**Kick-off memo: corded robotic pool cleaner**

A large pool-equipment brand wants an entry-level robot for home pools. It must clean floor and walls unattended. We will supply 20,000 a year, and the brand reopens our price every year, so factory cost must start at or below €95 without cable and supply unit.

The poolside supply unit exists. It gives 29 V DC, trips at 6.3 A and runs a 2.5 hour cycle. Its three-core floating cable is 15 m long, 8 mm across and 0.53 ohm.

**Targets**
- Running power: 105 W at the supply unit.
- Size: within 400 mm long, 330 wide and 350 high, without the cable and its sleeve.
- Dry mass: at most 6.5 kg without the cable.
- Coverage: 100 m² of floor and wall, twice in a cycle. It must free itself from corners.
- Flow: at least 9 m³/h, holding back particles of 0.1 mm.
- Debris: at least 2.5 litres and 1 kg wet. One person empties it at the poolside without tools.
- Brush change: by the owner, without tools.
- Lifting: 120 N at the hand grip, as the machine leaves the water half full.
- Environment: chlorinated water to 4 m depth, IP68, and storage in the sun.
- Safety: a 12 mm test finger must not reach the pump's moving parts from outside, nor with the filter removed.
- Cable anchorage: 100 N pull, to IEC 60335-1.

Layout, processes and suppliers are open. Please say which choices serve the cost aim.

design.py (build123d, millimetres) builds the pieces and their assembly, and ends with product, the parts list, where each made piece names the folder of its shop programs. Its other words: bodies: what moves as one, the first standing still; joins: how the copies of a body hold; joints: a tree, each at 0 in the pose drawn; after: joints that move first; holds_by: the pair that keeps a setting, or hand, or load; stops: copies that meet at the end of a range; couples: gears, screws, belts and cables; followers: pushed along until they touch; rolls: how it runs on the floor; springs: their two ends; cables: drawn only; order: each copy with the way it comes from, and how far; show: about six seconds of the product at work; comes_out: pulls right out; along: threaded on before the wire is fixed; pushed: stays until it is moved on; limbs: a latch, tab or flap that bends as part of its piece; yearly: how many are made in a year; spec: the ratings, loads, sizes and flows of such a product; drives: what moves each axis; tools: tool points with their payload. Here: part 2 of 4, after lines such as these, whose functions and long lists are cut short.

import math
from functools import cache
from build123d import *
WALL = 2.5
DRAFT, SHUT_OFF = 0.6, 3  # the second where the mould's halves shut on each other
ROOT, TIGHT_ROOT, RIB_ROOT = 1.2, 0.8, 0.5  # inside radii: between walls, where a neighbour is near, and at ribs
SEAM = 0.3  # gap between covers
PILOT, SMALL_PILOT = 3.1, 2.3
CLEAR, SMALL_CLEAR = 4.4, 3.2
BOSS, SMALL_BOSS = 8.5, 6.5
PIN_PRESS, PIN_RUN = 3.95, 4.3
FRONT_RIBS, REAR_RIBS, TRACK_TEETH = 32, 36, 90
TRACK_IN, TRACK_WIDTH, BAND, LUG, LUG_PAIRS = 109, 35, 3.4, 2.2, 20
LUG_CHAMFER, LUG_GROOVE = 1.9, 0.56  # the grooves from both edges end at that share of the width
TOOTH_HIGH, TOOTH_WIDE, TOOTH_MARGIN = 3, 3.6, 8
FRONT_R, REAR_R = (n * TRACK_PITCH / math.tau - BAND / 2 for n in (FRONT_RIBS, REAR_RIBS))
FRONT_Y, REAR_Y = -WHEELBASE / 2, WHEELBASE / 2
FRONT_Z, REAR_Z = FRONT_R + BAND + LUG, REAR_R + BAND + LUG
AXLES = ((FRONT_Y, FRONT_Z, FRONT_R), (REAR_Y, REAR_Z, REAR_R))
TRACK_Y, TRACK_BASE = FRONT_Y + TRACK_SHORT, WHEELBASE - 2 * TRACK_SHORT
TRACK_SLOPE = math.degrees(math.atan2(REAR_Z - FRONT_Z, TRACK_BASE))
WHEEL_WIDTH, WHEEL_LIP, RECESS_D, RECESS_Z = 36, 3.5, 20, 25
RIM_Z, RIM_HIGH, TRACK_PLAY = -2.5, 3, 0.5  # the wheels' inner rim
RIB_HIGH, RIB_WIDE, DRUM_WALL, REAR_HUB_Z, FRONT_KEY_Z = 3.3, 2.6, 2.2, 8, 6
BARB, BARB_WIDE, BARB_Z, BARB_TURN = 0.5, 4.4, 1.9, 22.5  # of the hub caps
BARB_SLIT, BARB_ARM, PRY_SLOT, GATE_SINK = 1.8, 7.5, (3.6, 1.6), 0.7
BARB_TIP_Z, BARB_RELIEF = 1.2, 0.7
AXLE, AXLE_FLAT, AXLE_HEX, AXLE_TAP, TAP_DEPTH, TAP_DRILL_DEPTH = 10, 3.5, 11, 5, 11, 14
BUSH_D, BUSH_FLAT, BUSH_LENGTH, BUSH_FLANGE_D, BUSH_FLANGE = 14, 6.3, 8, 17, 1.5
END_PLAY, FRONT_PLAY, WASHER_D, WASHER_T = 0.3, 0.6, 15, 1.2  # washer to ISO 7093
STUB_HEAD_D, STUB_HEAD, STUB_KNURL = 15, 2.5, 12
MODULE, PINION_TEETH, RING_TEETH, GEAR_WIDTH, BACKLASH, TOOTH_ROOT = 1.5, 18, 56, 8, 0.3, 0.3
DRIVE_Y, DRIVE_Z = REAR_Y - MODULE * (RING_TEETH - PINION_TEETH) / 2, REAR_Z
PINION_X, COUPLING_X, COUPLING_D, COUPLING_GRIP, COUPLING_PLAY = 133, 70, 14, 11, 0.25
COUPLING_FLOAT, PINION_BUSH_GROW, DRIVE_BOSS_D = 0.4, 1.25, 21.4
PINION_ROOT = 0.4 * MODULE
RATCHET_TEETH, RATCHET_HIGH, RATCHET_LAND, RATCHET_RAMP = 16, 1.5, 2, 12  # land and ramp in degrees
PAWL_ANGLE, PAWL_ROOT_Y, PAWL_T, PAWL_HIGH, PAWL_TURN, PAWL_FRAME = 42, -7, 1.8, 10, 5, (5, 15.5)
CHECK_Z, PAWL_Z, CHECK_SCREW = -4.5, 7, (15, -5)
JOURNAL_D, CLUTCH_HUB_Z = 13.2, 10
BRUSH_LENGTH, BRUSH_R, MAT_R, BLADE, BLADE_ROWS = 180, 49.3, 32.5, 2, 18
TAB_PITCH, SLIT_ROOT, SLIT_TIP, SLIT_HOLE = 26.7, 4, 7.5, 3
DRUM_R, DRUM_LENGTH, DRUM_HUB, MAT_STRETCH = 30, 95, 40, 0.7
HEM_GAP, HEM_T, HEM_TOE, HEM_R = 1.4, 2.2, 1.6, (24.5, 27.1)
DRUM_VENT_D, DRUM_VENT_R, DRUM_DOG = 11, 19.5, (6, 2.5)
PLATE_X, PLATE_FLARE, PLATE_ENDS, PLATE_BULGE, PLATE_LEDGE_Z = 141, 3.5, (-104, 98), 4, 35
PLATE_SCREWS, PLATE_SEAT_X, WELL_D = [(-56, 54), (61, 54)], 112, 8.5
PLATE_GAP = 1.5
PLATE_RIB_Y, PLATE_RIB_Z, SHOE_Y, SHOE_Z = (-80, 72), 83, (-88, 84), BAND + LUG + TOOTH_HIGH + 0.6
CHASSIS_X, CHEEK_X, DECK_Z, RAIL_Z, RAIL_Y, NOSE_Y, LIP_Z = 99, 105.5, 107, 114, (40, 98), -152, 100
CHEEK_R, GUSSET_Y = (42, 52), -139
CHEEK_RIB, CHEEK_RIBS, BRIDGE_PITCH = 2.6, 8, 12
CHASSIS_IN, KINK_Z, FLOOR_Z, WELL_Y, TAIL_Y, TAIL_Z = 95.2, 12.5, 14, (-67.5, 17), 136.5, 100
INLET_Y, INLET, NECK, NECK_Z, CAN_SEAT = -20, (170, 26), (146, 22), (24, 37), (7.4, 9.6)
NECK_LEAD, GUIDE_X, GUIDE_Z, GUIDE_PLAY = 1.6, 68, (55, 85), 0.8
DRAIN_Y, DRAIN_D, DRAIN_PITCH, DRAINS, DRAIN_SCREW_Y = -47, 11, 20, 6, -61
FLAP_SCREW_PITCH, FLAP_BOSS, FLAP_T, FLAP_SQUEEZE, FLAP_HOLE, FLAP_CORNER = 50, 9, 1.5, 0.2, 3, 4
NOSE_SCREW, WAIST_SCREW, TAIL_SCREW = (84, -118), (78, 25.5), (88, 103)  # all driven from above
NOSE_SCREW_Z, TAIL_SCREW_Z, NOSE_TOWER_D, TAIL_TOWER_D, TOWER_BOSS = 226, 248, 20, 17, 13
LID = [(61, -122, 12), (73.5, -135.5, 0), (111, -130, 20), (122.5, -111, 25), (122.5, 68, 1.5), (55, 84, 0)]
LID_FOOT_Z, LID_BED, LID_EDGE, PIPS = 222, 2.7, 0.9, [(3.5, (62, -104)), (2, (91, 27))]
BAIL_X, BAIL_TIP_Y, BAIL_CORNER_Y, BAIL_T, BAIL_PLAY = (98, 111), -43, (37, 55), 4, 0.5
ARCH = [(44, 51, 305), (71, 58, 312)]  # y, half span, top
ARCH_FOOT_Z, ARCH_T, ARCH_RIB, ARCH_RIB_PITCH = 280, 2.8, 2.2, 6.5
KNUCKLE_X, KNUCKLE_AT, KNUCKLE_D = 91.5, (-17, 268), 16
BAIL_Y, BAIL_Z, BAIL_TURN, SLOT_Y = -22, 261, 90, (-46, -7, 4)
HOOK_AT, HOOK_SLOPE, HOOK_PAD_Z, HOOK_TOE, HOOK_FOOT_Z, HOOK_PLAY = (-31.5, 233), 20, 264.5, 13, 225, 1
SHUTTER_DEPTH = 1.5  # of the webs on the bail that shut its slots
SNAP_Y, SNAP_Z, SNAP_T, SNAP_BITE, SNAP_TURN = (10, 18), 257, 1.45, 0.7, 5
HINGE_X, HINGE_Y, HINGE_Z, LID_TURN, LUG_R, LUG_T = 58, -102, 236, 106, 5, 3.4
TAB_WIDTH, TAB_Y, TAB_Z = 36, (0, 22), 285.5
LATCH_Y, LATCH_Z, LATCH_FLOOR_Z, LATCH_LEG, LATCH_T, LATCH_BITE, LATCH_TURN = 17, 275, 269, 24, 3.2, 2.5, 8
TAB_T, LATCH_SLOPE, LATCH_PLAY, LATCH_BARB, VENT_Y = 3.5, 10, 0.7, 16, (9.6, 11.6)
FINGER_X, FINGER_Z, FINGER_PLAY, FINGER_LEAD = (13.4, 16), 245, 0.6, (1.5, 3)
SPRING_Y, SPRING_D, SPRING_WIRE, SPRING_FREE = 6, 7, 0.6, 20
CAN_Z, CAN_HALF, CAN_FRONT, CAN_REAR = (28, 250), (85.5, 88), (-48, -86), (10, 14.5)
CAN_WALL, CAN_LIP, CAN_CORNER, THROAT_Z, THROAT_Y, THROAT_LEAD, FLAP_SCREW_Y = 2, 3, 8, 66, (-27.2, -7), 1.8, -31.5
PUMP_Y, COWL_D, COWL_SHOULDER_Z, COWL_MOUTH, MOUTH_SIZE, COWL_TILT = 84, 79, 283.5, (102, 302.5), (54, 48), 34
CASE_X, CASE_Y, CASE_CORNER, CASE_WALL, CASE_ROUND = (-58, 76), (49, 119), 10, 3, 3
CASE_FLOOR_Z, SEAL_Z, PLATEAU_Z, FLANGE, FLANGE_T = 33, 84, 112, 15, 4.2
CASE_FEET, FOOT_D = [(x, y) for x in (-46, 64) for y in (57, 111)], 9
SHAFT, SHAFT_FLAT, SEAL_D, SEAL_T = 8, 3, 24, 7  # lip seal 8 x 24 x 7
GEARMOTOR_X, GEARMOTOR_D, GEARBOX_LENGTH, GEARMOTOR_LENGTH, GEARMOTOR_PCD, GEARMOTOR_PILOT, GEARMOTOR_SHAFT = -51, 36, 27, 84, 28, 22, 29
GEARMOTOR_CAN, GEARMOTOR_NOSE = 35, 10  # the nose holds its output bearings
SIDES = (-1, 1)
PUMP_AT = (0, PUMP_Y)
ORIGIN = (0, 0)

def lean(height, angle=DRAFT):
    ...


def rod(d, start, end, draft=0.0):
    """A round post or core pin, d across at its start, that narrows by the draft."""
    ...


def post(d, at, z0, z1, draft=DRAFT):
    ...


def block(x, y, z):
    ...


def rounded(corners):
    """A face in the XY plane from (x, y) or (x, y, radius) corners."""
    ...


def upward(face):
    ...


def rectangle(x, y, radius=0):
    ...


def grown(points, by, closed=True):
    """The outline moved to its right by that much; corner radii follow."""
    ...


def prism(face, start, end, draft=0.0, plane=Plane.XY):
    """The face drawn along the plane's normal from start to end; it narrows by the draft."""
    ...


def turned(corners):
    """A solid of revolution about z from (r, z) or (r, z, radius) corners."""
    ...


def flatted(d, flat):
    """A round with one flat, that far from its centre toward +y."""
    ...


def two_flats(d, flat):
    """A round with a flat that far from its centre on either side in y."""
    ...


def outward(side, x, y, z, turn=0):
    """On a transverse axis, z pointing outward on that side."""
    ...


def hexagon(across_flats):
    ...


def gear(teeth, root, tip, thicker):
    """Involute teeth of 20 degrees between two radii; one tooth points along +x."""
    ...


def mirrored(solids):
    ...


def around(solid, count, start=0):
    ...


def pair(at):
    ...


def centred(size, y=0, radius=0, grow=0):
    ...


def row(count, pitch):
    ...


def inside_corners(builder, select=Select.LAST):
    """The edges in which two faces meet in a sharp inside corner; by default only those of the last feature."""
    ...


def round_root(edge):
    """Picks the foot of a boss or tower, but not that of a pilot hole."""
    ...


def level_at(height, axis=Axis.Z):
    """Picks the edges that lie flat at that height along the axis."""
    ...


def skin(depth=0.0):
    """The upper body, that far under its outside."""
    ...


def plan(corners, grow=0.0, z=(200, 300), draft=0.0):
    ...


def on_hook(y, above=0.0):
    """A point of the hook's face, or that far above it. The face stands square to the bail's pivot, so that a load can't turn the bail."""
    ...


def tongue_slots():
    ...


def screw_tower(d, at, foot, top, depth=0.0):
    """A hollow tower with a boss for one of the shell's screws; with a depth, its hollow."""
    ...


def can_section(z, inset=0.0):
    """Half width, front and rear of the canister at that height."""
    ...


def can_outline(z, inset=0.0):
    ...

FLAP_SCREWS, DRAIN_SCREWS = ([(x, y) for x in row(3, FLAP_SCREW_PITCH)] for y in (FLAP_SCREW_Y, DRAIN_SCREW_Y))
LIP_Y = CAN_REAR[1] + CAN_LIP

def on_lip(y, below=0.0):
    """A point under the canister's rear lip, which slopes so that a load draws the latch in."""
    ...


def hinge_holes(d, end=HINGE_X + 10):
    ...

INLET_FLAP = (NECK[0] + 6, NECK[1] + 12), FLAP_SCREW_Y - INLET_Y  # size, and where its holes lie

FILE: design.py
DRAIN_FLAP = (DRAINS * DRAIN_PITCH + 4, 29), DRAIN_SCREW_Y - DRAIN_Y + 5


def flap(size, screw_y):
    with BuildPart() as sheet:
        with BuildSketch():
            RectangleRounded(*size, FLAP_CORNER)
            with Locations([(x, screw_y) for x in row(3, FLAP_SCREW_PITCH)]):
                Circle(FLAP_HOLE / 2, mode=Mode.SUBTRACT)
        extrude(amount=FLAP_T)
    return sheet.part


@cache
def make_inlet_flap():
    """The water lifts it; it keeps the debris in when the pump stops."""
    return flap(*INLET_FLAP)


@cache
def make_drain_flap():
    """Suction shuts it; it lets the body drain when it is lifted out."""
    return flap(*DRAIN_FLAP)


def bail_corners():
    (front, _, _), (rear, rear_span, _) = ARCH
    inner, outer = BAIL_X
    return [(ARCH[0][1] - 4, front, 0), (inner, BAIL_CORNER_Y[0], 9), (inner, BAIL_TIP_Y, 1.5), (outer, BAIL_TIP_Y, 1.5), (outer, BAIL_CORNER_Y[1], 4), (rear_span, rear, 0)]


def bail_beds(grow=0.0, draft=DRAFT):
    """Where the bail lies in the lid, behind the slots."""
    (front, span, _), (rear, rear_span, _) = ARCH
    _, inner, _, _, outer, back = bail_corners()
    start = SLOT_Y[2] - (2 if grow else 3)
    corners = [(span - 8, front + 0.5, 0), inner, (BAIL_X[0], start + BAIL_PLAY + grow, 0), (BAIL_X[1], start + BAIL_PLAY + grow, 0), outer, back, (rear_span - 7, rear, 0)]
    return mirrored([prism(rounded(grown(corners, BAIL_PLAY + 0.45 + grow)), 290, 260, draft)])


def arch(depth=0.0):
    """A cone under the grip, which rises toward the rear."""
    wires = []
    for (y, span, top), way in zip(ARCH, SIDES):
        radius = (span ** 2 + (top - ARCH_FOOT_Z) ** 2) / (2 * (top - ARCH_FOOT_Z))
        wires.append(Wire.make_circle(radius - depth, Plane((0, y + way * (1 + depth / 5), top - radius), x_dir=(0, 0, -1), z_dir=(0, 1, 0))))
    return Solid.make_loft(wires, ruled=True)


def bail_holes(d, end=BAIL_X[1] + 6):
    return mirrored([rod(d, (CAN_HALF[1] - 3, BAIL_Y, BAIL_Z), (end, BAIL_Y, BAIL_Z))])


def lug_plate(x, profile, top, foot):
    """A plate across x, with draft, that hangs from the top; its profile is in (y, z)."""
    return prism(rectangle((x - LUG_T / 2, x + LUG_T / 2), (-150, 50)), top, foot, DRAFT) & prism(rounded(profile), x - 5, x + 5, plane=Plane.YZ)


def eye(y, z, top):
    return [(y - LUG_R - 0.3, top), (y - LUG_R, z - LUG_R, LUG_R - 1), (y + LUG_R, z - LUG_R, LUG_R - 1), (y + LUG_R + 0.3, top)]


TOE_Y = BAIL_Y - HOOK_TOE
HOOK_MOUTH = [(TOE_Y - 0.3, HOOK_PAD_Z), (BAIL_Y - LUG_R, HOOK_PAD_Z - 0.1, 0.8), (*on_hook(BAIL_Y - LUG_R), 0.8), on_hook(TOE_Y + 1.5), on_hook(TOE_Y, -1)]


def knuckle(d):
    return rod(d, (BAIL_X[0] + 1, *KNUCKLE_AT), (KNUCKLE_X - 1, *KNUCKLE_AT))


SNAP_X = BAIL_X[1] + 0.1
SNAP_WALL_X = SNAP_X + 0.65


def snap_wedge(inner):
    """The tongue narrows toward its tip; the mould shuts along those edges."""
    return prism(rectangle((inner, SNAP_X + 6), SNAP_Y), 272, SNAP_Z - 5, SHUT_OFF)


def snap_tongue():
    """It hangs under the bail's arm, and its bead snaps under a ledge of the lid: about 10 N at the grip free both."""
    x, z, crest = SNAP_X, SNAP_Z - 0.1, SNAP_WALL_X + SNAP_BITE
    corners = [(x - SNAP_T - 0.5, 272), (x - SNAP_T, z - 4.5), (x - 0.6, z - 4.5), (crest, z - SNAP_BITE - 0.5), (crest, z - SNAP_BITE), (x + 0.05, z + 0.6), (x - 0.15, 272)]
    return prism(rounded(corners), 0, -2 * SNAP_Y[1], plane=Plane.XZ) & snap_wedge(SNAP_X - 6)


def snap_windows():
    return mirrored([prism(rectangle((SNAP_X - SNAP_T - 1.6, SNAP_WALL_X), (SNAP_Y[0] - 2.2, SNAP_Y[1] + 1.6)), SNAP_Z - 1, 271, DRAFT)])


@cache
def make_bail():
    inner, outer = BAIL_X
    y, z = BAIL_Y, HOOK_FOOT_Z
    hook = [(TOE_Y - 0.5, 280), *HOOK_MOUTH, on_hook(TOE_Y + 0.2, -3), (TOE_Y + 5, z, 3), (y + LUG_R - 0.3, z, 4), (y + LUG_R + 0.3, 280)]
    with BuildPart() as bail:
        add(plan(bail_corners(), 0.15, (255, 320), DRAFT))
        add(skin(-SEAM) + arch(), mode=Mode.INTERSECT)
        shutter = prism(rectangle((KNUCKLE_X, outer - 0.1), (SLOT_Y[0] + BAIL_PLAY + 0.1, SLOT_Y[1] - BAIL_PLAY), 1), 260, 280) & skin(SHUTTER_DEPTH)
        add(mirrored([(knuckle(KNUCKLE_D) & prism(rectangle((KNUCKLE_X + 0.1, outer), (-40, 0)), 268, 280, 2)) + shutter - knuckle(KNUCKLE_D - 6)]))
        add(arch(ARCH_T), mode=Mode.SUBTRACT)
        ribs = [prism(rectangle((x - 1.1, x + 1.1), (ARCH[0][0] + 0.4, ARCH[1][0] - 6)), 315, 280, DRAFT) for x in row(12, ARCH_RIB_PITCH)]
        add(Compound(ribs) & (arch(ARCH_T / 2) - arch(ARCH_T + ARCH_RIB)))
        add(skin(BAIL_T), mode=Mode.SUBTRACT)
        plates = [lug_plate(inner + 2.2, eye(y, BAIL_Z, 280), 280, z), lug_plate(outer - 2.2, hook, 280, z - 1)]  # eye and hook
        add(Compound(mirrored([*plates, snap_tongue()])) & skin(BAIL_T / 2))
        add(bail_holes(PIN_RUN), mode=Mode.SUBTRACT)
    return bail.part


LEG_Y = (LIP_Y + 0.05, LIP_Y + LATCH_T)


def latch_pocket(grow=0.0):
    half = TAB_WIDTH / 2 + 0.5 + grow
    return prism(rectangle((-half, half), (TAB_Y[0] - 2.1 - grow, TAB_Y[1] + 0.5 + grow), 3.5 + grow), 288, LATCH_FLOOR_Z - grow, DRAFT)


def latch_room():
    """Under the tab its sides lean more: the mould shuts on them in the pin's ways and the vents."""
    room = latch_pocket()
    return room.fillet(ROOT, room.edges().group_by(Axis.Z)[0]) & prism(centred((TAB_WIDTH + 1.5, 100)), 288, LATCH_FLOOR_Z - 1, SHUT_OFF)


def latch_pin_ways():
    """Open below, in the pocket's walls; with the cradles, open above, they bear the pin."""
    return mirrored([prism(rectangle((TAB_WIDTH / 2 - 1, TAB_WIDTH / 2 + 4), (LATCH_Y - PIN_RUN / 2 - 0.1, LATCH_Y + PIN_RUN / 2 + 0.1)), LATCH_FLOOR_Z - 3, LATCH_Z + PIN_RUN / 2, DRAFT)])


def air_vents():
    """Through the pocket's walls, at the highest place inside the collar: the canister's air leaves round the tab."""
    return mirrored([prism(rectangle((TAB_WIDTH / 2 - 1, TAB_WIDTH / 2 + 4), VENT_Y), LATCH_FLOOR_Z - 3, 288, DRAFT) & skin(WALL + 0.05)])


def fingers():
    """One on each side of the latch reaches behind the canister's lip, and keeps its rim under the collar when the mesh is loaded."""
    (wide, high), root, face, over = FINGER_LEAD, LATCH_FLOOR_Z - 1, LIP_Y + FINGER_PLAY, CAN_Z[1] + 1
    side = [(CAN_REAR[1] - 2, over), (face, over, RIB_ROOT), (face + lean(over - FINGER_Z - high, 1), FINGER_Z + high), (face + wide, FINGER_Z), (TAB_Y[1] + 1, FINGER_Z), (TAB_Y[1] + 1, root), (CAN_REAR[1] - 2, root)]
    return mirrored([prism(rectangle(FINGER_X, (CAN_REAR[1] - 1, TAB_Y[1] + 0.5)), root, FINGER_Z, DRAFT) & prism(rounded(side), 0, TAB_WIDTH, plane=Plane.YZ)])


@cache
def make_lid():
    top, rim = CAN_Z[1], 288
    inner, outer = BAIL_X[0] - BAIL_PLAY, BAIL_X[1] + BAIL_PLAY
    front, wide, rear = SLOT_Y
    slot = rounded([(KNUCKLE_X - BAIL_PLAY, front, 1), (outer, front, 1), (outer, rear, 0), (inner, rear, 0), (inner, wide, 1), (KNUCKLE_X - BAIL_PLAY, wide, 1)])
    leg_back = LEG_Y[1] + lean(LATCH_Z - LATCH_FLOOR_Z + 2.2, LATCH_TURN)
    collar = prism(can_outline(top, -0.5), rim, top, DRAFT) - prism(can_outline(top, CAN_WALL - 0.3), top, rim, DRAFT)
    with BuildPart() as under:  # lugs, ledges, ribs and fingers
        add(mirrored([lug_plate(x, eye(BAIL_Y, BAIL_Z, rim), rim, top) for x in (KNUCKLE_X - BAIL_PLAY - LUG_T / 2 - 0.05, outer + LUG_T / 2 + 0.05)]))
        add(mirrored([lug_plate(HINGE_X, eye(HINGE_Y, HINGE_Z, 262), 262, HINGE_Z - 6)]))
        add(mirrored([prism(rectangle((BAIL_X[1] - 0.2, SNAP_WALL_X + WALL), (SNAP_Y[0] - 4, SNAP_Y[1] + 3.4)), 272, SNAP_Z, DRAFT)]))  # ledges for the bail's snaps
        add(mirrored([prism(rectangle((LATCH_BARB / 2 + 1, LATCH_LEG / 2 - 0.6), (CAN_REAR[1] - 1, LEG_Y[0] - 0.02)), LATCH_FLOOR_Z - 1, top + 1, DRAFT)]))  # the latch rests on them
        add(fingers())
    with BuildPart() as lid:
        add(plan(LID, 0.3, (LID_FOOT_Z, 300), DRAFT))
        add(skin(), mode=Mode.INTERSECT)
        fillet(max(lid.faces().filter_by(GeomType.BSPLINE), key=lambda f: f.area).edges(), LID_EDGE)
        add(skin(WALL) - [bed - skin(BAIL_T + 2.3) for bed in bail_beds(2)], mode=Mode.SUBTRACT)
        add(collar & skin(WALL / 2))
        fillet(inside_corners(lid), TIGHT_ROOT)
        add(latch_pocket(2.2) & skin(WALL / 2))
        fillet(inside_corners(lid), RIB_ROOT)
        add(under.part & skin(WALL / 2))
        fillet(inside_corners(lid).filter_by(lambda edge: (edge @ 0.5).Y < HINGE_Y + 2 * LUG_R or abs((edge @ 0.5).X) > outer + WALL and edge.length > 8), RIB_ROOT)
        add([bed - skin(BAIL_T + 0.12) for bed in bail_beds()], mode=Mode.SUBTRACT)
        add(mirrored([prism(slot, 262, 290)]) + snap_windows(), mode=Mode.SUBTRACT)
        add(post(COWL_D + 5, PUMP_AT, 300, 260), mode=Mode.SUBTRACT)
        add(latch_room(), mode=Mode.SUBTRACT)
        cradle = prism(rectangle((LATCH_LEG / 2 + 0.4, TAB_WIDTH / 2 - 2), (LATCH_Y - 4.6, TAB_Y[1] + 1)), LATCH_FLOOR_Z - 1, LATCH_Z + 1.5, DRAFT)
        add(mirrored([cradle - prism(rectangle((0, TAB_WIDTH), (LATCH_Y - PIN_RUN / 2, LATCH_Y + PIN_RUN / 2)), LATCH_Z + 2, LATCH_Z - PIN_RUN / 2, DRAFT)]))
        add(post(SPRING_D - 2 * SPRING_WIRE - 1.4, (0, SPRING_Y), LATCH_FLOOR_Z - 1, LATCH_FLOOR_Z + 3))
        add([block((-wide / 2 - 0.3, wide / 2 + 0.3), (LEG_Y[0] - more, leg_back), (LATCH_FLOOR_Z - 3, LATCH_FLOOR_Z + 0.5)) for wide, more in ((LATCH_LEG, 0.02), (LATCH_BARB, LATCH_BITE + 0.2))], mode=Mode.SUBTRACT)
        add(latch_pin_ways() + air_vents() + bail_holes(PIN_PRESS) + hinge_holes(PIN_RUN), mode=Mode.SUBTRACT)
        add([post(d, at, 250, 280, 0) - skin(0.6) for d, spot in PIPS for at in pair(spot)], mode=Mode.SUBTRACT)
    return lid.part


@cache
def make_latch():
    """The blue tab is the head of a rocker."""
    under, (front, back) = TAB_Z - TAB_T, LEG_Y
    foot = on_lip(front, LATCH_PLAY + 6.5)[1]
    barb = [on_lip(back - 1, LATCH_PLAY), on_lip(front - LATCH_BITE, LATCH_PLAY), on_lip(front - LATCH_BITE, LATCH_PLAY + 1.2), (back - 1, foot + 0.1)]
    leg = [(LATCH_Y - 4.2, under + 1), (LATCH_Y - 4.2, LATCH_Z - 4.2, 4), (front, LATCH_Z - 4.2), (front, foot + 3), (back - 1, foot), (back, foot), (back, under + 1)]
    with BuildPart() as latch:
        add([prism(rectangle(TAB_Y, (under, TAB_Z), 0.7), 0, side * TAB_WIDTH / 2, 0.52, Plane.YZ) for side in SIDES])
        add(prism(rectangle((-TAB_WIDTH / 2, TAB_WIDTH / 2), TAB_Y, 3), under, TAB_Z), mode=Mode.INTERSECT)
        add([prism(rounded(corners), 0, side * wide / 2, 0.52, Plane.YZ) for corners, wide in ((leg, LATCH_LEG), (barb, LATCH_BARB)) for side in SIDES])
        add(post(SPRING_D - 2 * SPRING_WIRE - 1.8, (0, SPRING_Y), under + 1, under - 3))
        add(mirrored([rod(d, (LATCH_LEG / 2, LATCH_Y, LATCH_Z), (x, LATCH_Y, LATCH_Z), draft) for d, x, draft in ((PIN_PRESS, 0, 0), (PIN_RUN + 0.2, 2.8, DRAFT))]), mode=Mode.SUBTRACT)
        add(mirrored([rod(3.2, (LATCH_LEG / 2, LATCH_Y, under - 1.8), (1, LATCH_Y, under - 1.8), DRAFT)]), mode=Mode.SUBTRACT)
    return latch.part


@cache
def make_latch_spring():
    with BuildPart() as spring:
        with BuildSketch():
            Circle(SPRING_D / 2)
            Circle(SPRING_D / 2 - SPRING_WIRE, mode=Mode.SUBTRACT)
        extrude(amount=TAB_Z - TAB_T - LATCH_FLOOR_Z)
    return spring.part


# ---------------------------------------------------------------- tracks, wheels and brush

TRACK_SPAN = math.hypot(TRACK_BASE, REAR_Z - FRONT_Z)
TRACK_RUN = math.sqrt(TRACK_SPAN ** 2 - (REAR_R - FRONT_R) ** 2)
WRAPS = (180 - 2 * TRACK_SLOPE, 180 + 2 * TRACK_SLOPE)


def track_outline(grow):
    """A face inside the track, in (y, z) from the centre of its front end."""
    front, rear = Vector(0, 0), Vector(TRACK_BASE, REAR_Z - FRONT_Z)
    on = lambda centre, r, angle: centre + Vector(r + grow, 0).rotate(Axis.Z, angle)
    top = 90 + 2 * TRACK_SLOPE
    nose, tail = [on(front, FRONT_R, a) for a in (top, 180, 270)], [on(rear, REAR_R, a) for a in (270, 0, top)]
    return upward(Face(Wire([Edge.make_three_point_arc(*nose), Edge.make_line(nose[-1], tail[0]), Edge.make_three_point_arc(*tail), Edge.make_line(tail[-1], nose[0])])))


def along_track(share):
    """The place on the band's inner face at that share of its length from under the front axle; its x points outward."""
    arcs = [math.radians(wrap) * (r + BAND / 2) for wrap, r in zip(WRAPS, (FRONT_R, REAR_R))]
    s = share % 1 * (2 * TRACK_RUN + sum(arcs))
    rear = Pos(TRACK_BASE, REAR_Z - FRONT_Z)
    if s < TRACK_RUN:
        return Rot(Z=-90) * Pos(FRONT_R, s)
    if s < TRACK_RUN + arcs[1]:
        return rear * Rot(Z=-90 + WRAPS[1] * (s - TRACK_RUN) / arcs[1]) * Pos(REAR_R, 0)
    if s < 2 * TRACK_RUN + arcs[1]:
        return rear * Rot(Z=-90 + WRAPS[1]) * Pos(REAR_R, s - TRACK_RUN - arcs[1])
    return Rot(Z=-90 + WRAPS[1] + WRAPS[0] * (s - 2 * TRACK_RUN - arcs[1]) / arcs[0]) * Pos(FRONT_R, 0)


LUG_PLACES = [along_track((k + 0.5) / (2 * LUG_PAIRS)) for k in range(2 * LUG_PAIRS)]


def across_track(share):
    return share * (TRACK_WIDTH + 2) - 1


def lug(groove, flipped):
    """A V lug: two legs at one edge of the track and a point at the other."""
    across = lambda share: across_track(1 - share if flipped else share)
    with BuildPart() as part:
        with BuildSketch(Plane.YZ.offset(-4)):
            with BuildLine():
                for side in SIDES:
                    ThreePointArc((side * 8.5, across(0)), (side * 7, across(0.5)), (side * 1.8, across(1)))
                    Polyline((side * 8.5, across(0)), (side * 3.6, across(0)), (side * 2.2, across(groove - 0.06)))
                ThreePointArc((-2.2, across(groove - 0.06)), (0, across(groove)), (2.2, across(groove - 0.06)))
                Line((-1.8, across(1)), (1.8, across(1)))
            make_face()
        extrude(amount=BAND + LUG + 5)
    return part.solid()


@cache
def make_track():
    """Polyurethane of 85 Shore A; the drive's rated 61 N stretch it 2 %."""
    lugs = (lug(LUG_GROOVE, False), lug(1 - LUG_GROOVE, True))
    tooth = prism(rounded([(1, -TOOTH_WIDE / 2 - 0.4), (1, TOOTH_WIDE / 2 + 0.4), (-TOOTH_HIGH, TOOTH_WIDE / 2 - 0.6), (-TOOTH_HIGH, -TOOTH_WIDE / 2 + 0.6)]), TOOTH_MARGIN, TRACK_WIDTH - TOOTH_MARGIN)
    with BuildPart() as track:
        with BuildSketch():
            add(track_outline(BAND + LUG))
        extrude(amount=TRACK_WIDTH)
        chamfer(track.edges().filter_by(Axis.Z, reverse=True), LUG_CHAMFER)
        add(Compound([place * lugs[k % 2] for k, place in enumerate(LUG_PLACES)]), mode=Mode.INTERSECT)
        add(prism(track_outline(BAND), 0, TRACK_WIDTH))
        add(prism(track_outline(0), -1, TRACK_WIDTH + 1), mode=Mode.SUBTRACT)
        add([along_track(k / TRACK_TEETH) * tooth for k in range(TRACK_TEETH)])
    return track.part


LIP_FOOT_Z = WHEEL_WIDTH - WHEEL_LIP


def rib_tips(r):
    """The (r, z) of the ribs' tips at the lip and at the inner rim."""
    return [(r - 0.15, LIP_FOOT_Z), (r - 0.15 + lean(LIP_FOOT_Z + TRACK_PLAY), -TRACK_PLAY)]


def drum_bore(r, z):
    return r - RIB_HIGH - DRUM_WALL + lean(WHEEL_WIDTH - 3 - z)


def wheel_rim(r, hub, hub_z):
    """The domed face, the lip, the drum and a hub of that diameter; z runs outward from the track's inner edge."""
    face, lip, drum, recess, floor = WHEEL_WIDTH, LIP_FOOT_Z, r - RIB_HIGH, RECESS_D / 2, RECESS_Z - WALL
    return turned([(0, RECESS_Z), (recess, RECESS_Z), (recess + 0.15, face + 1.5, 2), (17, face + 1.5, 40), (r - 5.5, face - 0.2), (r - 4.8, face - 0.8), (r - 4.1, face), (r - 0.25, face, 2.4), rib_tips(r)[0],
                   (drum, lip), (drum - lean(lip - RIM_Z), RIM_Z), (drum_bore(r, RIM_Z), RIM_Z), (drum - DRUM_WALL, face - 3, ROOT), (17, face - 1.4, 40), (recess + 2.2, face - 1.4, ROOT), (recess + 2, floor, 0.8),
                   (hub / 2, floor, ROOT), (hub / 2 - lean(floor - hub_z), hub_z), (0, hub_z)])


def wheel_ribs(r, count):
    """The ribs drive the track and carry the inner rim. The track is guided between that rim and a stop in each groove, which meets its teeth."""
    top, (bore, z) = rib_tips(r)
    root, edge = r - RIB_HIGH - 1, [(r + RIM_HIGH, z - 0.4, 0.8), (r + RIM_HIGH, RIM_Z)]
    rib = prism(rectangle((root, r + 1), (-RIB_WIDE / 2, RIB_WIDE / 2)), LIP_FOOT_Z, RIM_Z, DRAFT) & turned([(0, LIP_FOOT_Z), top, (bore, z), *edge, (0, RIM_Z)])
    stop = prism(rectangle((root, r - 0.8), (-0.8, 0.8)), LIP_FOOT_Z, TRACK_WIDTH - TOOTH_MARGIN + TRACK_PLAY, DRAFT)
    return [*around(rib, count, 180 / count), *around(stop, count), turned([(bore, RIM_Z), (bore, z), *edge])]


def barb_windows():
    """Two windows at the foot of the recess take the hub cap's barbs."""
    r, half = RECESS_D / 2, BARB_WIDE / 2 + 0.4
    return around(prism(rectangle((r - 0.25, r + 3), (-half, half)), RECESS_Z - WALL - 0.5, RECESS_Z + BARB_Z + BARB + 0.1, DRAFT), 2, BARB_TURN)


def bush_seat(depth=BUSH_LENGTH, grow=0.0):
    """From z = 0 down; its flats keep the bush from turning."""
    return prism(two_flats(BUSH_D + 2 * grow, BUSH_FLAT + grow), 0, -depth)


KEY_WAIST_Z = (FRONT_KEY_Z + RECESS_Z) / 2


def keyed_bore(end):
    """It fits an end of the front axle."""
    return [post(AXLE + 0.45, ORIGIN, 0, FRONT_KEY_Z), *(prism(two_flats(AXLE + 0.3, AXLE_FLAT + 0.15), z, KEY_WAIST_Z, DRAFT) for z in (FRONT_KEY_Z, end))]


@cache
def make_front_wheel():
    spoke = prism(rectangle((6, FRONT_R - RIB_HIGH - 1), (-1, 1)), WHEEL_WIDTH - 1, FRONT_KEY_Z, DRAFT) - post(RECESS_D + 2, ORIGIN, RECESS_Z - 1, 50, 0)
    with BuildPart() as wheel:
        add(wheel_rim(FRONT_R, AXLE + 5.4, 0))  # hub and spokes
        add(around(spoke, 8))
        fillet(inside_corners(wheel).filter_by(level_at(FRONT_KEY_Z), reverse=True), RIB_ROOT)
        add(wheel_ribs(FRONT_R, FRONT_RIBS))
        add(keyed_bore(RECESS_Z), mode=Mode.SUBTRACT)
        add(barb_windows(), mode=Mode.SUBTRACT)
    return wheel.part


def polar(r, angle):
    return tuple(Vector(r, 0).rotate(Axis.Z, angle))[:2]


@cache
def make_clutch_wheel():
    """The left front wheel. It turns on the drive pawls' journal, and both pairs of pawls work on the ratchet in its drum."""
    top = WHEEL_WIDTH - 2.5
    root, end = drum_bore(FRONT_R, top), RATCHET_LAND + RATCHET_RAMP
    tooth = rounded([polar(root + 1.2, 0), polar(root + 1.2, end), polar(root + 0.3, end), polar(root - RATCHET_HIGH, RATCHET_LAND), polar(root - RATCHET_HIGH, 0)])
    with BuildPart() as wheel:
        add(wheel_rim(FRONT_R, JOURNAL_D + 5.4, CLUTCH_HUB_Z))
        add(wheel_ribs(FRONT_R, FRONT_RIBS))
        add(around(prism(tooth, top, RIM_Z, DRAFT), RATCHET_TEETH, PAWL_ANGLE))
        add(post(2 * drum_bore(FRONT_R, RIM_Z) + 0.3, ORIGIN, RIM_Z, RIM_Z + 2, 45), mode=Mode.SUBTRACT)
        add([post(JOURNAL_D + 0.25, ORIGIN, CLUTCH_HUB_Z, RECESS_Z), post(JOURNAL_D + 1.2, ORIGIN, CLUTCH_HUB_Z, CLUTCH_HUB_Z + 0.6, 45)], mode=Mode.SUBTRACT)
        add(barb_windows(), mode=Mode.SUBTRACT)
    return wheel.part


def pawl_tip(z):
    return polar(drum_bore(FRONT_R, z) - 0.1, PAWL_ANGLE)


def pawls(z):
    """Two springy arms on a hollow frame, from z outward. They push the ratchet anticlockwise, and ride over it when it runs ahead of them."""
    (x, y), root = pawl_tip(z), PAWL_ROOT_Y
    inner = x - PAWL_T
    arm = [(x, root - 4.5, 2), (x, y, 0.4), (inner, y * inner / x, 0), (inner, root, 0.8), (inner - 2.2, root, 0.8), (*PAWL_FRAME, 8)]
    hollow = [(x - 4.6, root - 2.8, 1.5), (PAWL_FRAME[0] - 0.8, PAWL_FRAME[1] - 2.2, 6)]
    both = lambda corners: rounded(corners + [(-u, -v, radius) for u, v, radius in corners])
    room = prism(both(hollow), z + PAWL_HIGH, z + WALL, DRAFT)
    return prism(both(arm), z, z + PAWL_HIGH, DRAFT) - room.fillet(TIGHT_ROOT, room.edges().group_by(Axis.Z)[0])


@cache
def make_drive_pawls():
    """Keyed to the front axle: going ahead they drive the left track, in reverse they let go of it."""
    shoulder, end = CLUTCH_HUB_Z - END_PLAY, RECESS_Z + END_PLAY
    with BuildPart() as star:
        add(pawls(PAWL_Z))
        add([post(AXLE + 5, ORIGIN, PAWL_Z + 1, z) for z in (0, shoulder)])
        add(post(JOURNAL_D, ORIGIN, shoulder, end))
        fillet(inside_corners(star, Select.ALL).filter_by(level_at(PAWL_Z)), ROOT)
        fillet(inside_corners(star, Select.ALL).filter_by(level_at(shoulder)), RIB_ROOT)
        add(keyed_bore(end), mode=Mode.SUBTRACT)
    return star.part


CHECK_SCREWS = [CHECK_SCREW, (-CHECK_SCREW[0], -CHECK_SCREW[1])]


@cache
def make_check_pawls():
    """Screwed to the chassis, round the bush's boss: they keep the left track from running backward."""
    with BuildPart() as star:
        add(pawls(CHECK_Z))
        add([post(d, at, CHECK_Z, CHECK_Z + WALL, 0) for d, at in ((BUSH_D + 5.5, ORIGIN), *((SMALL_CLEAR, at) for at in CHECK_SCREWS))], mode=Mode.SUBTRACT)
    return star.part


@cache
def make_rear_wheel():
    pitch, top = MODULE * RING_TEETH / 2, WHEEL_WIDTH - 3
    with BuildPart() as wheel:
        add(wheel_rim(REAR_R, BUSH_D + 5.4, REAR_HUB_Z))  # hub and ring gear
        add(wheel_ribs(REAR_R, REAR_RIBS))
        add(post(2 * (REAR_R - RIB_HIGH - 1), ORIGIN, top - GEAR_WIDTH, top + 1, 0) - prism(gear(RING_TEETH, pitch - 0.75 * MODULE, pitch + 1.2 * MODULE, BACKLASH / 2), 20, 40))
        fillet(inside_corners(wheel).filter_by(lambda edge: (edge @ 0.5).Z > top), TOOTH_ROOT)
        add(post(BUSH_D - 2, ORIGIN, REAR_HUB_Z, RECESS_Z, 0), mode=Mode.SUBTRACT)
        add([Pos(Z=z) * bush_seat() for z in (REAR_HUB_Z + BUSH_LENGTH, RECESS_Z)], mode=Mode.SUBTRACT)
        add(barb_windows(), mode=Mode.SUBTRACT)
    return wheel.part


def barb_slits():
    r = RECESS_D / 2
    slits = [prism(Pos(r - 1, side * (BARB_WIDE + BARB_SLIT + 0.2) / 2) * centred((4.2, BARB_SLIT)), -0.5, BARB_ARM, SHUT_OFF) for side in SIDES]
    return [copy for slit in slits for copy in around(slit, 2, BARB_TURN)]


def barb_reliefs():
    """The barbs' arms end short and are chamfered inside, so that they give way over the flange of a rear wheel's bush."""
    r, half = RECESS_D / 2, (BARB_WIDE + BARB_SLIT) / 2
    heel, inner = r - BARB_RELIEF, r - 2
    relief = rounded([(inner, -1), (r + 1, -1), (r + 1, BARB_TIP_Z), (heel, BARB_TIP_Z), (inner, BARB_TIP_Z + heel - inner)])
    return around(prism(relief, -half, half, plane=Plane.XZ), 2, BARB_TURN)


def pry_slot():
    wide, deep = PRY_SLOT
    return prism(rectangle((RECESS_D / 2 - deep - 0.4, RECESS_D), (-wide / 2, wide / 2)), WHEEL_WIDTH - RECESS_Z, BARB_ARM - 1, DRAFT).rotate(Axis.Z, -90)

@cache
def make_hub_cap():
    r, top, wide = RECESS_D / 2, WHEEL_WIDTH - RECESS_Z, PRY_SLOT[0]
    with BuildPart() as cap:
        add(turned([(r - 0.35, 0), (r - 0.05, BARB_Z), (r - 0.14, top - 0.5), (r - 0.8, top - 0.5), (5.5, top - 3, 3), (3, top - 0.4, 2.5), (0, top - 0.2),
                    (0, top - 1.8), (2.2, top - 2), (5.4, top - 4.4), (r - 1.4, top - 3), (r - 1.25, 0)]))
        barb = rounded([(r - 0.9, 0), (r - 0.45, 0), (r + BARB, BARB_Z - 0.4), (r + BARB, BARB_Z), (r - 0.9, BARB_Z + BARB + 0.9)])
        add(around(prism(barb, -BARB_WIDE / 2, BARB_WIDE / 2, plane=Plane.XZ), 2, BARB_TURN))  # their backs slope, so that a screwdriver in the slot lifts the cap
        add(prism(centred((wide + 2, 0.8), 1.45 - r), BUSH_FLANGE + 0.2, top - 2.6, -DRAFT))  # under the slot the skirt is set back, to sink the gate
        add([prism(centred((wide - 0.2, 2), GATE_SINK - 1 - r), BUSH_FLANGE, BARB_ARM, -DRAFT), prism(centred((wide - 0.2, 6), -r), BUSH_FLANGE + 0.2, -1)], mode=Mode.SUBTRACT)
        add([*barb_slits(), pry_slot(), prism(centred((2 * wide, 2), GATE_SINK - 1.3 - r), 0, top, -DRAFT)], mode=Mode.SUBTRACT)
        add(barb_reliefs(), mode=Mode.SUBTRACT)
    return cap.part


@cache
def make_brush_mat():
    """It is wrapped round the drums, and its two hems hook into their groove; its rows of blades are slit by turns into seven tabs and four.
    The stretch pushes the blades 0.6 out, into the floor; they are drawn as moulded"""
    half, inner = BRUSH_LENGTH / 2, DRUM_R - MAT_STRETCH
    rows, holes = [], []
    for turn, slits in ((180 / BLADE_ROWS, row(6, TAB_PITCH)), (540 / BLADE_ROWS, row(3, 2 * TAB_PITCH))):
        comb = [p for s in slits for p in ((BRUSH_R, s - SLIT_TIP / 2), (MAT_R + 1, s - SLIT_ROOT / 2), (MAT_R + 1, s + SLIT_ROOT / 2), (BRUSH_R, s + SLIT_TIP / 2))]
        rows += around(prism(rounded([(MAT_R - 1, half), (MAT_R - 1, -half), (BRUSH_R, -half), *comb, (BRUSH_R, half)]), -BLADE / 2, BLADE / 2, plane=Plane.XZ), BLADE_ROWS // 2, turn)
        holes += [hole for s in slits for hole in around(rod(SLIT_HOLE, (inner - 1, 0, s), (MAT_R + 2, 0, s)), BLADE_ROWS // 2, turn)]
    (foot, ledge), edge = HEM_R, HEM_GAP / 2 + HEM_T
    with BuildPart() as mat:
        with BuildSketch():
            Circle(MAT_R)
            Circle(inner, mode=Mode.SUBTRACT)
            add(rounded([(foot, -edge), (ledge - 0.8, -edge - HEM_TOE), (ledge, -edge - HEM_TOE), (ledge, -edge), (DRUM_R, -edge),
                         (DRUM_R, edge), (ledge, edge), (ledge, edge + HEM_TOE), (ledge - 0.8, edge + HEM_TOE), (foot, edge)]))  # hems
            add(rectangle((0, BRUSH_R), (-HEM_GAP / 2, HEM_GAP / 2)), mode=Mode.SUBTRACT)
        extrude(amount=half, both=True)
        add(rows)
        add(holes, mode=Mode.SUBTRACT)
    return mat.part


def plate_body(depth):
    """The right side plate's outer face, that far in: flared toward both wheels, with a bulge along its foot."""
    x, ledge = depth - PLATE_X, PLATE_LEDGE_Z - depth / 2
    chord = (PLATE_SCREWS[1][0] - PLATE_SCREWS[0][0]) / 2
    radius = (chord ** 2 + PLATE_BULGE ** 2) / (2 * PLATE_BULGE)
    bulge = post(2 * radius, (x - PLATE_BULGE + radius, 0), -5, ledge + 5, 0) & prism(rounded([(x + 1, -5), (x + 1, ledge + 1.5), (x - 6, ledge - 9), (x - 6, -5)]), -70, 70, plane=Plane.XZ)
    flares = [rod(2 * (r + 13 - depth / 4), (x + 0.5, y, z), (x - PLATE_FLARE, y, z), 64) for y, z, r in AXLES]
    return block((x, -100), (-130, 130), (-5, 120)).fuse(bulge, *flares)


@cache
def make_right_plate():
    outline = Pos(TRACK_Y, FRONT_Z) * track_outline(-PLATE_GAP) & rectangle(PLATE_ENDS, (0, 120))
    with BuildPart() as plate:
        with BuildSketch(Plane.YZ.offset(-PLATE_X + 5)):
            add(outline)
            for y, z, r in AXLES:
                with Locations((y, z)):
                    Circle(r + 1.2, mode=Mode.SUBTRACT)
        extrude(amount=-15)
        add(plate_body(0), mode=Mode.INTERSECT)
        add(plate_body(WALL), mode=Mode.SUBTRACT)
        add([rod(WELL_D + 4.6, (1 - PLATE_X, y, z), (-PLATE_SEAT_X, y, z), DRAFT) for y, z in PLATE_SCREWS])
        add([rod(WELL_D + 0.7, (-PLATE_X - 4, y, z), (-PLATE_SEAT_X - WALL, y, z), DRAFT) for y, z in PLATE_SCREWS], mode=Mode.SUBTRACT)
        add([rod(CLEAR, (-PLATE_X, y, z), (-CHASSIS_X, y, z)) for y, z in PLATE_SCREWS], mode=Mode.SUBTRACT)
    return plate.part


@cache
def make_left_plate():
    with BuildPart() as plate:
        add(mirror(make_right_plate(), Plane.YZ, mode=Mode.PRIVATE))
    return plate.part


@cache
def make_brush_drum():
    """Two carry the mat on the axle's hexagon; a dog and a notch on the inner end line up their grooves, and holes in the web let the air out."""
    half, r = DRUM_LENGTH / 2, DRUM_R
    wall = [(r, half), (r - 1.6, half), (r - 1.6 - lean(half), WALL / 2), (4, WALL / 2)]
    foot, ledge, mouth, wide = HEM_R[0] - 0.3, HEM_R[1] + 0.1, HEM_GAP / 2 + HEM_T, HEM_GAP / 2 + HEM_T + HEM_TOE + 0.2
    groove = rounded([(foot, -wide), (ledge, -wide), (ledge, -mouth), (r + 2, -mouth), (r + 2, mouth), (ledge, mouth), (ledge, wide), (foot, wide)])
    (dog, high), shell = DRUM_DOG, turned([(r - 1.6, -half), (r, -half), (r - 0.2, -half - DRUM_DOG[1]), (r - 1.4, -half - DRUM_DOG[1])])
    with BuildPart() as drum:
        add(turned([(r + lean(half), 0), *wall, *((x, -z) for x, z in reversed(wall))]))
        for side in SIDES:
            add(prism(hexagon(AXLE_HEX + 5.6), 0, side * DRUM_HUB / 2, DRAFT))
            add(around(prism(rectangle((7, r - 1), (-0.9, 0.9)), 0, side * 12, DRAFT), 6))
            add(prism(rectangle((foot - 2.4, r - 0.9), (-wide - 2.4, wide + 2.4)), 0, side * half, DRAFT))
        add(shell & prism(centred((dog, 6), r), -half, -half - high, 10))
        for side in SIDES:
            add([prism(hexagon(AXLE_HEX + 0.52), side * DRUM_HUB / 2, 0, DRAFT), prism(hexagon(AXLE_HEX + 2.4), side * DRUM_HUB / 2, side * (DRUM_HUB / 2 - 1.2), 45)], mode=Mode.SUBTRACT)
            add(prism(groove, 0, side * half, -DRAFT), mode=Mode.SUBTRACT)
        add(prism(centred((dog + 0.3, 6), -r), -half, high + 0.3 - half, 10), mode=Mode.SUBTRACT)
        add(around(post(DRUM_VENT_D, (DRUM_VENT_R, 0), -WALL, WALL, 0), 6, 30), mode=Mode.SUBTRACT)
    return drum.part


def bush(grow=0.0):
    """z = 0 is the face under its flange."""
    r, flange, bore = BUSH_D / 2 + grow + 0.04, BUSH_FLANGE_D / 2 + grow, AXLE / 2 + 0.08
    with BuildPart() as part:
        add(turned([(bore + 0.4, -BUSH_LENGTH), (r - 0.4, -BUSH_LENGTH), (r, 0.6 - BUSH_LENGTH), (r, 0), (flange, 0), (flange, BUSH_FLANGE), (bore + 0.5, BUSH_FLANGE), (bore + lean(BUSH_LENGTH + 1), BUSH_FLANGE - 0.4), (bore, 0.4 - BUSH_LENGTH)]))
        add([block((-r, r), (side * (BUSH_FLAT + grow + 0.04), side * (r + 1)), (-BUSH_LENGTH, 0)) for side in SIDES], mode=Mode.SUBTRACT)
    return part.part


@cache
def make_bush():
    return bush()


@cache
def make_pinion_bush():
    return bush(PINION_BUSH_GROW)


def tapped_hole(end, way):
    """M5 in the end of a shaft on the z axis, with the drill's point."""
    core = (AXLE_TAP - 0.8) / 2
    return turned([(0, end), (AXLE_TAP / 2, end), (AXLE_TAP / 2, end - way * TAP_DEPTH), (core, end - way * TAP_DEPTH), (core, end - way * TAP_DRILL_DEPTH), (0, end - way * (TAP_DRILL_DEPTH + core * 0.6))])


def axle_flats(z):
    return around(block((-AXLE, AXLE), (AXLE_FLAT, AXLE), z), 2)


SHAFT_CHAMFER = 0.5
AXLE_SHOULDER, AXLE_KEY, AXLE_END = DRUM_LENGTH + 0.5, TRACK_IN + FRONT_KEY_Z, TRACK_IN + RECESS_Z - END_PLAY


@cache
def make_front_axle():
    """Hexagon bar with two journals; two flats on each end key the right wheel or the drive pawls."""
    with BuildPart() as axle:
        with BuildSketch():
            add(hexagon(AXLE_HEX))
        extrude(amount=AXLE_SHOULDER, both=True)
        Cylinder(AXLE / 2, 2 * AXLE_END)
        chamfer([axle.edges().group_by(Axis.Z)[k][0] for k in (0, -1)], SHAFT_CHAMFER)
        for side in SIDES:
            add([*axle_flats((side * AXLE_KEY, side * AXLE_END)), tapped_hole(side * AXLE_END, side)], mode=Mode.SUBTRACT)
    return axle.part


def inner_x(z):
    """The inside of the chassis' side wall, behind the brush."""
    return CHASSIS_IN + lean(abs(z - KINK_Z))


STUB_SEAT_X = inner_x(REAR_Z - STUB_HEAD_D / 2)
STUB_LENGTH = round(TRACK_IN + RECESS_Z + BUSH_FLANGE + END_PLAY - STUB_SEAT_X, 1)
FRONT_BOSS_X = TRACK_IN - BUSH_FLANGE - FRONT_PLAY
STUB_BOSS_X = TRACK_IN + REAR_HUB_Z - BUSH_FLANGE - END_PLAY


def stub_profile():
    r, head = AXLE / 2, STUB_HEAD_D / 2
    return [(0, -STUB_HEAD), (head - 0.5, -STUB_HEAD), (head, 0.5 - STUB_HEAD), (head, 0), (r, 0), (r, STUB_LENGTH - SHAFT_CHAMFER), (r - SHAFT_CHAMFER, STUB_LENGTH), (0, STUB_LENGTH)]


@cache
def make_stub_axle():
    """Knurled under its head and pressed through the chassis from inside."""
    with BuildPart() as stub:
        add(turned(stub_profile()))
        add(tapped_hole(STUB_LENGTH, 1), mode=Mode.SUBTRACT)
    return stub.part


DRIVE_SHAFT_X = COUPLING_X + COUPLING_GRIP
DRIVE_SHAFT_LENGTH = PINION_X + GEAR_WIDTH - DRIVE_SHAFT_X
DRIVE_BOSS_X, DRIVE_SEAT_X = PINION_X - BUSH_FLANGE - END_PLAY, inner_x(DRIVE_Z - BUSH_FLANGE_D / 2)


@cache
def make_drive_shaft():
    """Links the motor block to the pinion and runs in two bushes; it pulls out once the right rear wheel is off."""
    r, end, c = AXLE / 2, DRIVE_SHAFT_LENGTH, SHAFT_CHAMFER
    with BuildPart() as shaft:
        add(turned([(0, 0), (SHAFT / 2 - c, 0), (SHAFT / 2, c), (SHAFT / 2, COUPLING_GRIP), (r - c, COUPLING_GRIP), (r, COUPLING_GRIP + c), (r, end - c), (r - c, end), (0, end)]))
        add([block((-AXLE, AXLE), (SHAFT_FLAT, AXLE), (0, COUPLING_GRIP)), *axle_flats((end - GEAR_WIDTH, end))], mode=Mode.SUBTRACT)
    return shaft.part


COUPLING_LENGTH = 2 * (COUPLING_GRIP - COUPLING_PLAY)


def coupling_bore(grow=0.0):
    return flatted(SHAFT + COUPLING_FLOAT + 2 * grow, SHAFT_FLAT + COUPLING_FLOAT / 4 + grow)


@cache
def make_coupling():
    """It floats on the flats of both shafts, which needn't be quite in line, and is shut in between their shoulders."""
    with BuildPart() as coupling:
        with BuildSketch():
            Circle(COUPLING_D / 2)
            add(coupling_bore(), mode=Mode.SUBTRACT)
        extrude(amount=COUPLING_LENGTH)
        add([prism(coupling_bore(0.6), z, z + way * 0.4, 45) for z, way in ((0, 1), (COUPLING_LENGTH, -1))], mode=Mode.SUBTRACT)
    return coupling.part


@cache
def make_pinion():
    """Two flats carry its torque, and the wheel shuts it in."""
    pitch = MODULE * PINION_TEETH / 2
    with BuildPart() as pinion:
        with BuildSketch() as outline:
            add(gear(PINION_TEETH, pitch - 1.25 * MODULE, pitch + 0.9 * MODULE, -BACKLASH / 2))
            fillet(outline.vertices().filter_by(lambda corner: math.hypot(corner.X, corner.Y) < pitch), PINION_ROOT)
            add(two_flats(AXLE - 0.08, AXLE_FLAT - 0.04), mode=Mode.SUBTRACT)
        extrude(amount=GEAR_WIDTH)
        add(around(post(3.2, (8.2, 0), GEAR_WIDTH, 0), 8), mode=Mode.SUBTRACT)
    return pinion.part


# ---------------------------------------------------------------- chassis

def front_wall(z):
    """The well's front face at that height."""
    return WELL_Y[0] + lean(DECK_Z - z)


def outboard(end=CHASSIS_X):
    """All beyond the left wall's inner face, which opens downward beside the brush and upward behind it."""
    split, hood = WELL_Y[0] - 1, CHASSIS_IN + 0.4
    front = [(hood - lean(43), 150), (hood + lean(DECK_Z + 30), -30), (end, -30), (end, 150)]
    rear = [(inner_x(150), 150), (CHASSIS_IN, KINK_Z), (inner_x(-30), -30), (end, -30), (end, 150)]
    return prism(rounded(front), -split, 220, plane=Plane.XZ) + prism(rounded(rear), -split, -220, plane=Plane.XZ)


def funnel(grow=0.0):
    """The inlet, from the floor up into the canister's throat; the neck's outside ends in a lead-in."""
    low, high = NECK_Z
    top = [(high + 1, -lean(14))] if grow < WALL else [(high - 2 * NECK_LEAD, -lean(9)), (high, -NECK_LEAD)]
    rings = [(INLET, FLOOR_Z - 0.01 + grow / 2, 0), (NECK, low + grow / 2, 0), *((NECK, *ring) for ring in top)]
    return Solid.make_loft([Pos(Z=z) * centred(size, INLET_Y, 4, grow + less).outer_wire() for size, z, less in rings], ruled=True)


def chassis_towers(depth=0.0):
    """Two carry the tub; two rise through it to the shell, behind the handle."""
    waist = [prism(Pos(*at) * centred((16, 17), 0, 4.5, -depth), FLOOR_Z + (WALL - depth) / 2 - 0.1, DECK_Z - 12 - depth, DRAFT) for at in pair(WAIST_SCREW)]
    return waist + [screw_tower(NOSE_TOWER_D, at, DECK_Z - 1, NOSE_SCREW_Z, depth) for at in pair(NOSE_SCREW)]


def guide_ribs():
    """They lead the canister's foot from the mouth of the well onto the neck."""
    knee, top = GUIDE_Z
    low, high = (can_section(z, -GUIDE_PLAY) for z in (FLOOR_Z + 1, knee))
    slope = lambda k, wall: rounded([(wall, FLOOR_Z + 1), (low[k], FLOOR_Z + 1), (high[k], knee, 20), (wall, top)])
    rib = lambda x, y: prism(rectangle(x, y), FLOOR_Z, top, DRAFT)
    front, rear = (rib((GUIDE_X - 1.5, GUIDE_X + 1.5), (-80, 30)) & prism(slope(k, wall), 0, CHASSIS_X, plane=Plane.YZ) for k, wall in ((1, WELL_Y[0] - 0.6), (2, WELL_Y[1] + 0.6)))
    side = rib((80, 100), (INLET_Y - 1.5, INLET_Y + 1.5)) & prism(slope(0, CHASSIS_IN + 1.5), 0, 40, plane=Plane.XZ)
    return mirrored([front, rear, side])


def cheek_rib(way, high=STUB_BOSS_X - END_PLAY, off=0):
    """A rib inside a rear wheel, from a boss that stands so far off its axis to the cheek's ring; z = 0 lies 1 inside the wall."""
    foot, end = (math.sqrt(r * r - off * off) for r in (drum_bore(REAR_R, RIM_Z) - 1.5, CHEEK_R[1] - 1.2))
    low, top = CHEEK_X - CHASSIS_X + 0.8, high - CHASSIS_X + 1
    profile = prism(rounded([(6, 0), (end, 0), (end, low), (foot, low), (12, top), (6, top)]), -2, 2, plane=Plane.XZ)
    return (prism(rectangle((0, end + 1), (-CHEEK_RIB / 2, CHEEK_RIB / 2)), 0, top + 1, DRAFT) & profile).rotate(Axis.Z, way)


def gear_ribs():
    """They tie the pinion's boss to the stub's, and both to the ring, so that the teeth stay in mesh."""
    centres = REAR_Y - DRIVE_Y
    bridge = [prism(Pos(centres / 2, y) * centred((centres, CHEEK_RIB)), 0, STUB_BOSS_X - END_PLAY - CHASSIS_X + 1, DRAFT) for y in row(2, BRIDGE_PITCH)]
    return [outward(1, CHASSIS_X - 1, DRIVE_Y, DRIVE_Z) * rib for rib in bridge + [cheek_rib(way, DRIVE_BOSS_X - 6, centres) for way in (90, 270)]]


def check_screw_rods(d, start, end):
    return [outward(1, 0, FRONT_Y, FRONT_Z) * post(d, at, start, end) for at in CHECK_SCREWS]


NOSE_LIP = [(NOSE_Y + 3, DECK_Z), (NOSE_Y, DECK_Z - 3), (NOSE_Y + 0.5, LIP_Z)]


def chassis_side(side):
    """The right one carries the pinion's boss, the left one the check pawls."""
    outline = [(FRONT_Y, FRONT_Z), (FRONT_Y, SHOE_Z), (TAIL_Y, SHOE_Z), (TAIL_Y, TAIL_Z), (RAIL_Y[1] + 1, TAIL_Z), (RAIL_Y[1], RAIL_Z, 2), (RAIL_Y[0], RAIL_Z, 2), (RAIL_Y[0] - 10, DECK_Z), *NOSE_LIP, (GUSSET_Y, LIP_Z, 3), (GUSSET_Y, FRONT_Z)]
    out = lambda d, y, z, end: rod(d, (CHASSIS_X - 1, y, z), (end, y, z), DRAFT)
    rib, sole = rectangle(PLATE_RIB_Y, (PLATE_RIB_Z - 1.2, PLATE_RIB_Z + 1.2)), [(SHOE_Y[0], SHOE_Z + 3), (SHOE_Y[0] + 9, SHOE_Z + 0.1), (SHOE_Y[1] - 9, SHOE_Z + 0.1), (SHOE_Y[1], SHOE_Z + 3)]
    shoe = rounded(sole + grown(sole, -3, False)[::-1])
    with BuildPart() as wall:
        add(block((CHASSIS_X - 6, CHASSIS_X), (-200, 200), (-10, 130)))
        add([out(2 * r - 0.2, y, z, CHEEK_X) - rod(2 * r - 5.2, (CHEEK_X + 1, y, z), (CHASSIS_X - 2, y, z), DRAFT) for (y, z, _), r in zip(AXLES, CHEEK_R)])
        add([prism(face, CHASSIS_X - 1, PLATE_X - WALL - SEAM, DRAFT, Plane.YZ) for face in (rib, shoe)])  # they back the side plate, and the track's lower run slides on the shoe
        add([out(BUSH_D + 5.4, FRONT_Y, FRONT_Z, FRONT_BOSS_X), out(AXLE + 6.5, REAR_Y, REAR_Z, STUB_BOSS_X), *(out(BOSS, y, z, PLATE_SEAT_X) for y, z in PLATE_SCREWS)])
        add(check_screw_rods(SMALL_BOSS, CHASSIS_X - 1, TRACK_IN + CHECK_Z) if side > 0 else out(DRIVE_BOSS_D, DRIVE_Y, DRIVE_Z, DRIVE_BOSS_X))
        fillet(inside_corners(wall, Select.ALL).filter_by(level_at(CHASSIS_X, Axis.X)), ROOT)
        ways = [360 * k / CHEEK_RIBS for k in range(CHEEK_RIBS)]
        add([outward(1, CHASSIS_X - 1, REAR_Y, REAR_Z) * cheek_rib(way) for way in ways if side > 0 or not 90 < way < 270] + (gear_ribs() if side < 0 else []))
        fillet(inside_corners(wall).filter_by(level_at(CHASSIS_X, Axis.X)), RIB_ROOT)
        with BuildSketch(Plane.YZ):
            add(rounded(outline))
            for (y, z, _), r in zip(AXLES, CHEEK_R):
                with Locations((y, z)):
                    Circle(r)
        extrude(amount=PLATE_X, mode=Mode.INTERSECT)
        add(outboard(PLATE_X), mode=Mode.INTERSECT)
        add([outward(1, 120, FRONT_Y, FRONT_Z) * bush_seat(30), rod(AXLE - 0.08, (90, REAR_Y, REAR_Z), (120, REAR_Y, REAR_Z))], mode=Mode.SUBTRACT)
        add([rod(PILOT, (PLATE_SEAT_X, y, z), (CHASSIS_X, y, z), DRAFT) for y, z in PLATE_SCREWS], mode=Mode.SUBTRACT)
    return wall.solid() if side > 0 else wall.solid().mirror(Plane.YZ)


@cache
def make_chassis():
    floor, hood, rear = FLOOR_Z + WALL, DECK_Z - WALL, WELL_Y[1]
    spread, tail = lean(DECK_Z - floor), lean(TAIL_Z - floor)
    across = [*NOSE_LIP, (NOSE_Y + 2.8, LIP_Z), (NOSE_Y + 3.3, hood, 1.5), (front_wall(hood) - 2.8, hood, 1.5), (front_wall(FLOOR_Z) - 2.8, FLOOR_Z, 3),
              (TAIL_Y + 2 + tail, FLOOR_Z), (TAIL_Y + 2, TAIL_Z), (TAIL_Y, TAIL_Z), (TAIL_Y - tail, floor, 1.5), (rear + 2 + spread, floor, 1.5), (rear + 2, DECK_Z), (rear, DECK_Z), (rear - spread, floor, 1.5),
              (front_wall(floor), floor, 1.5), (WELL_Y[0], DECK_Z)]
    drive, inner_seat = lambda x: (-x, DRIVE_Y, DRIVE_Z), DRIVE_SEAT_X + BUSH_LENGTH + 0.5
    with BuildPart() as chassis:
        with BuildSketch(Plane.YZ):
            add(rounded(across))
        extrude(amount=CHASSIS_X - 2, both=True)
        add([chassis_side(side) for side in SIDES])
        fillet(inside_corners(chassis).filter_by(lambda edge: abs((edge @ 0.5).X) < CHASSIS_X - 2 and edge.length > 50), ROOT)
        add([outward(-1, x, DRIVE_Y, DRIVE_Z) * bush_seat(BUSH_LENGTH + more, grow) for x, more, grow in ((DRIVE_BOSS_X, 1, PINION_BUSH_GROW), (inner_seat, 2, 0))], mode=Mode.SUBTRACT)
        add(rod(2 * (BUSH_FLAT + PINION_BUSH_GROW) - 0.1, drive(DRIVE_BOSS_X), drive(inner_seat), DRAFT), mode=Mode.SUBTRACT)
        add(check_screw_rods(SMALL_PILOT, TRACK_IN + CHECK_Z, CHASSIS_IN), mode=Mode.SUBTRACT)
        add(guide_ribs())
        fillet(inside_corners(chassis).filter_by(lambda edge: 40 < edge.length < GUIDE_Z[1] - FLOOR_Z), RIB_ROOT)
        inner, outer = (centred(NECK, INLET_Y, 4, grow) for grow in CAN_SEAT)
        add(prism(outer, floor - 1, CAN_Z[0], DRAFT) - prism(inner, CAN_Z[0], floor - 1, DRAFT))  # the canister stands on this wall, which keeps the water from passing it by
        fillet(inside_corners(chassis).filter_by(level_at(floor)).filter_by(lambda edge: edge.length > 100), ROOT)
        add([funnel(WALL), *chassis_towers(), *(post(BOSS, at, DECK_Z - 13, DECK_Z) for at in pair(WAIST_SCREW)), *(post(SMALL_BOSS, at, floor - 1, FLOOR_Z + FLAP_BOSS) for at in DRAIN_SCREWS)])
        fillet(inside_corners(chassis).filter_by(lambda edge: round_root(edge) or level_at(floor)(edge) and (edge @ 0.5).Y > WAIST_SCREW[1]), ROOT)
        add([post(FOOT_D + 4.4, at, floor - 1, floor + 3.5) - post(FOOT_D - 0.1, at, floor + 3.5, floor) - post(FOOT_D + 1.6, at, floor + 3.5, floor + 2.5, 45) for at in CASE_FEET[:2]])  # they line the motor block up with the bushes
        add([funnel(), *chassis_towers(WALL), *tongue_slots()], mode=Mode.SUBTRACT)
        add([post(DRAIN_D, (x, y), FLOOR_Z - 1, floor + 0.5, 0) for x in row(DRAINS, DRAIN_PITCH) for y in (DRAIN_Y, PUMP_Y)], mode=Mode.SUBTRACT)
        add([post(CLEAR, at, FLOOR_Z - 1, floor + 0.5, 0) for at in CASE_FEET], mode=Mode.SUBTRACT)
        add([post(PILOT, at, DECK_Z, DECK_Z - 15) for at in pair(WAIST_SCREW)] + [post(SMALL_PILOT, at, FLOOR_Z, FLOOR_Z + FLAP_BOSS) for at in DRAIN_SCREWS], mode=Mode.SUBTRACT)
    return chassis.part


# ---------------------------------------------------------------- motor block

def case_outline(grow=0.0):
    return rectangle((CASE_X[0] - grow, CASE_X[1] + grow), (CASE_Y[0] - grow, CASE_Y[1] + grow), CASE_CORNER + grow)


def case_room(grow=0.0):
    return prism(case_outline(grow), SEAL_Z, CASE_FLOOR_Z - grow, DRAFT)


def on_drive(x):
    return x, DRIVE_Y, DRIVE_Z


DRIVE_SEAL_X, NOSE_SEAT = GEARMOTOR_X - GEARMOTOR_NOSE - 0.5, GEARMOTOR_PILOT + 0.05
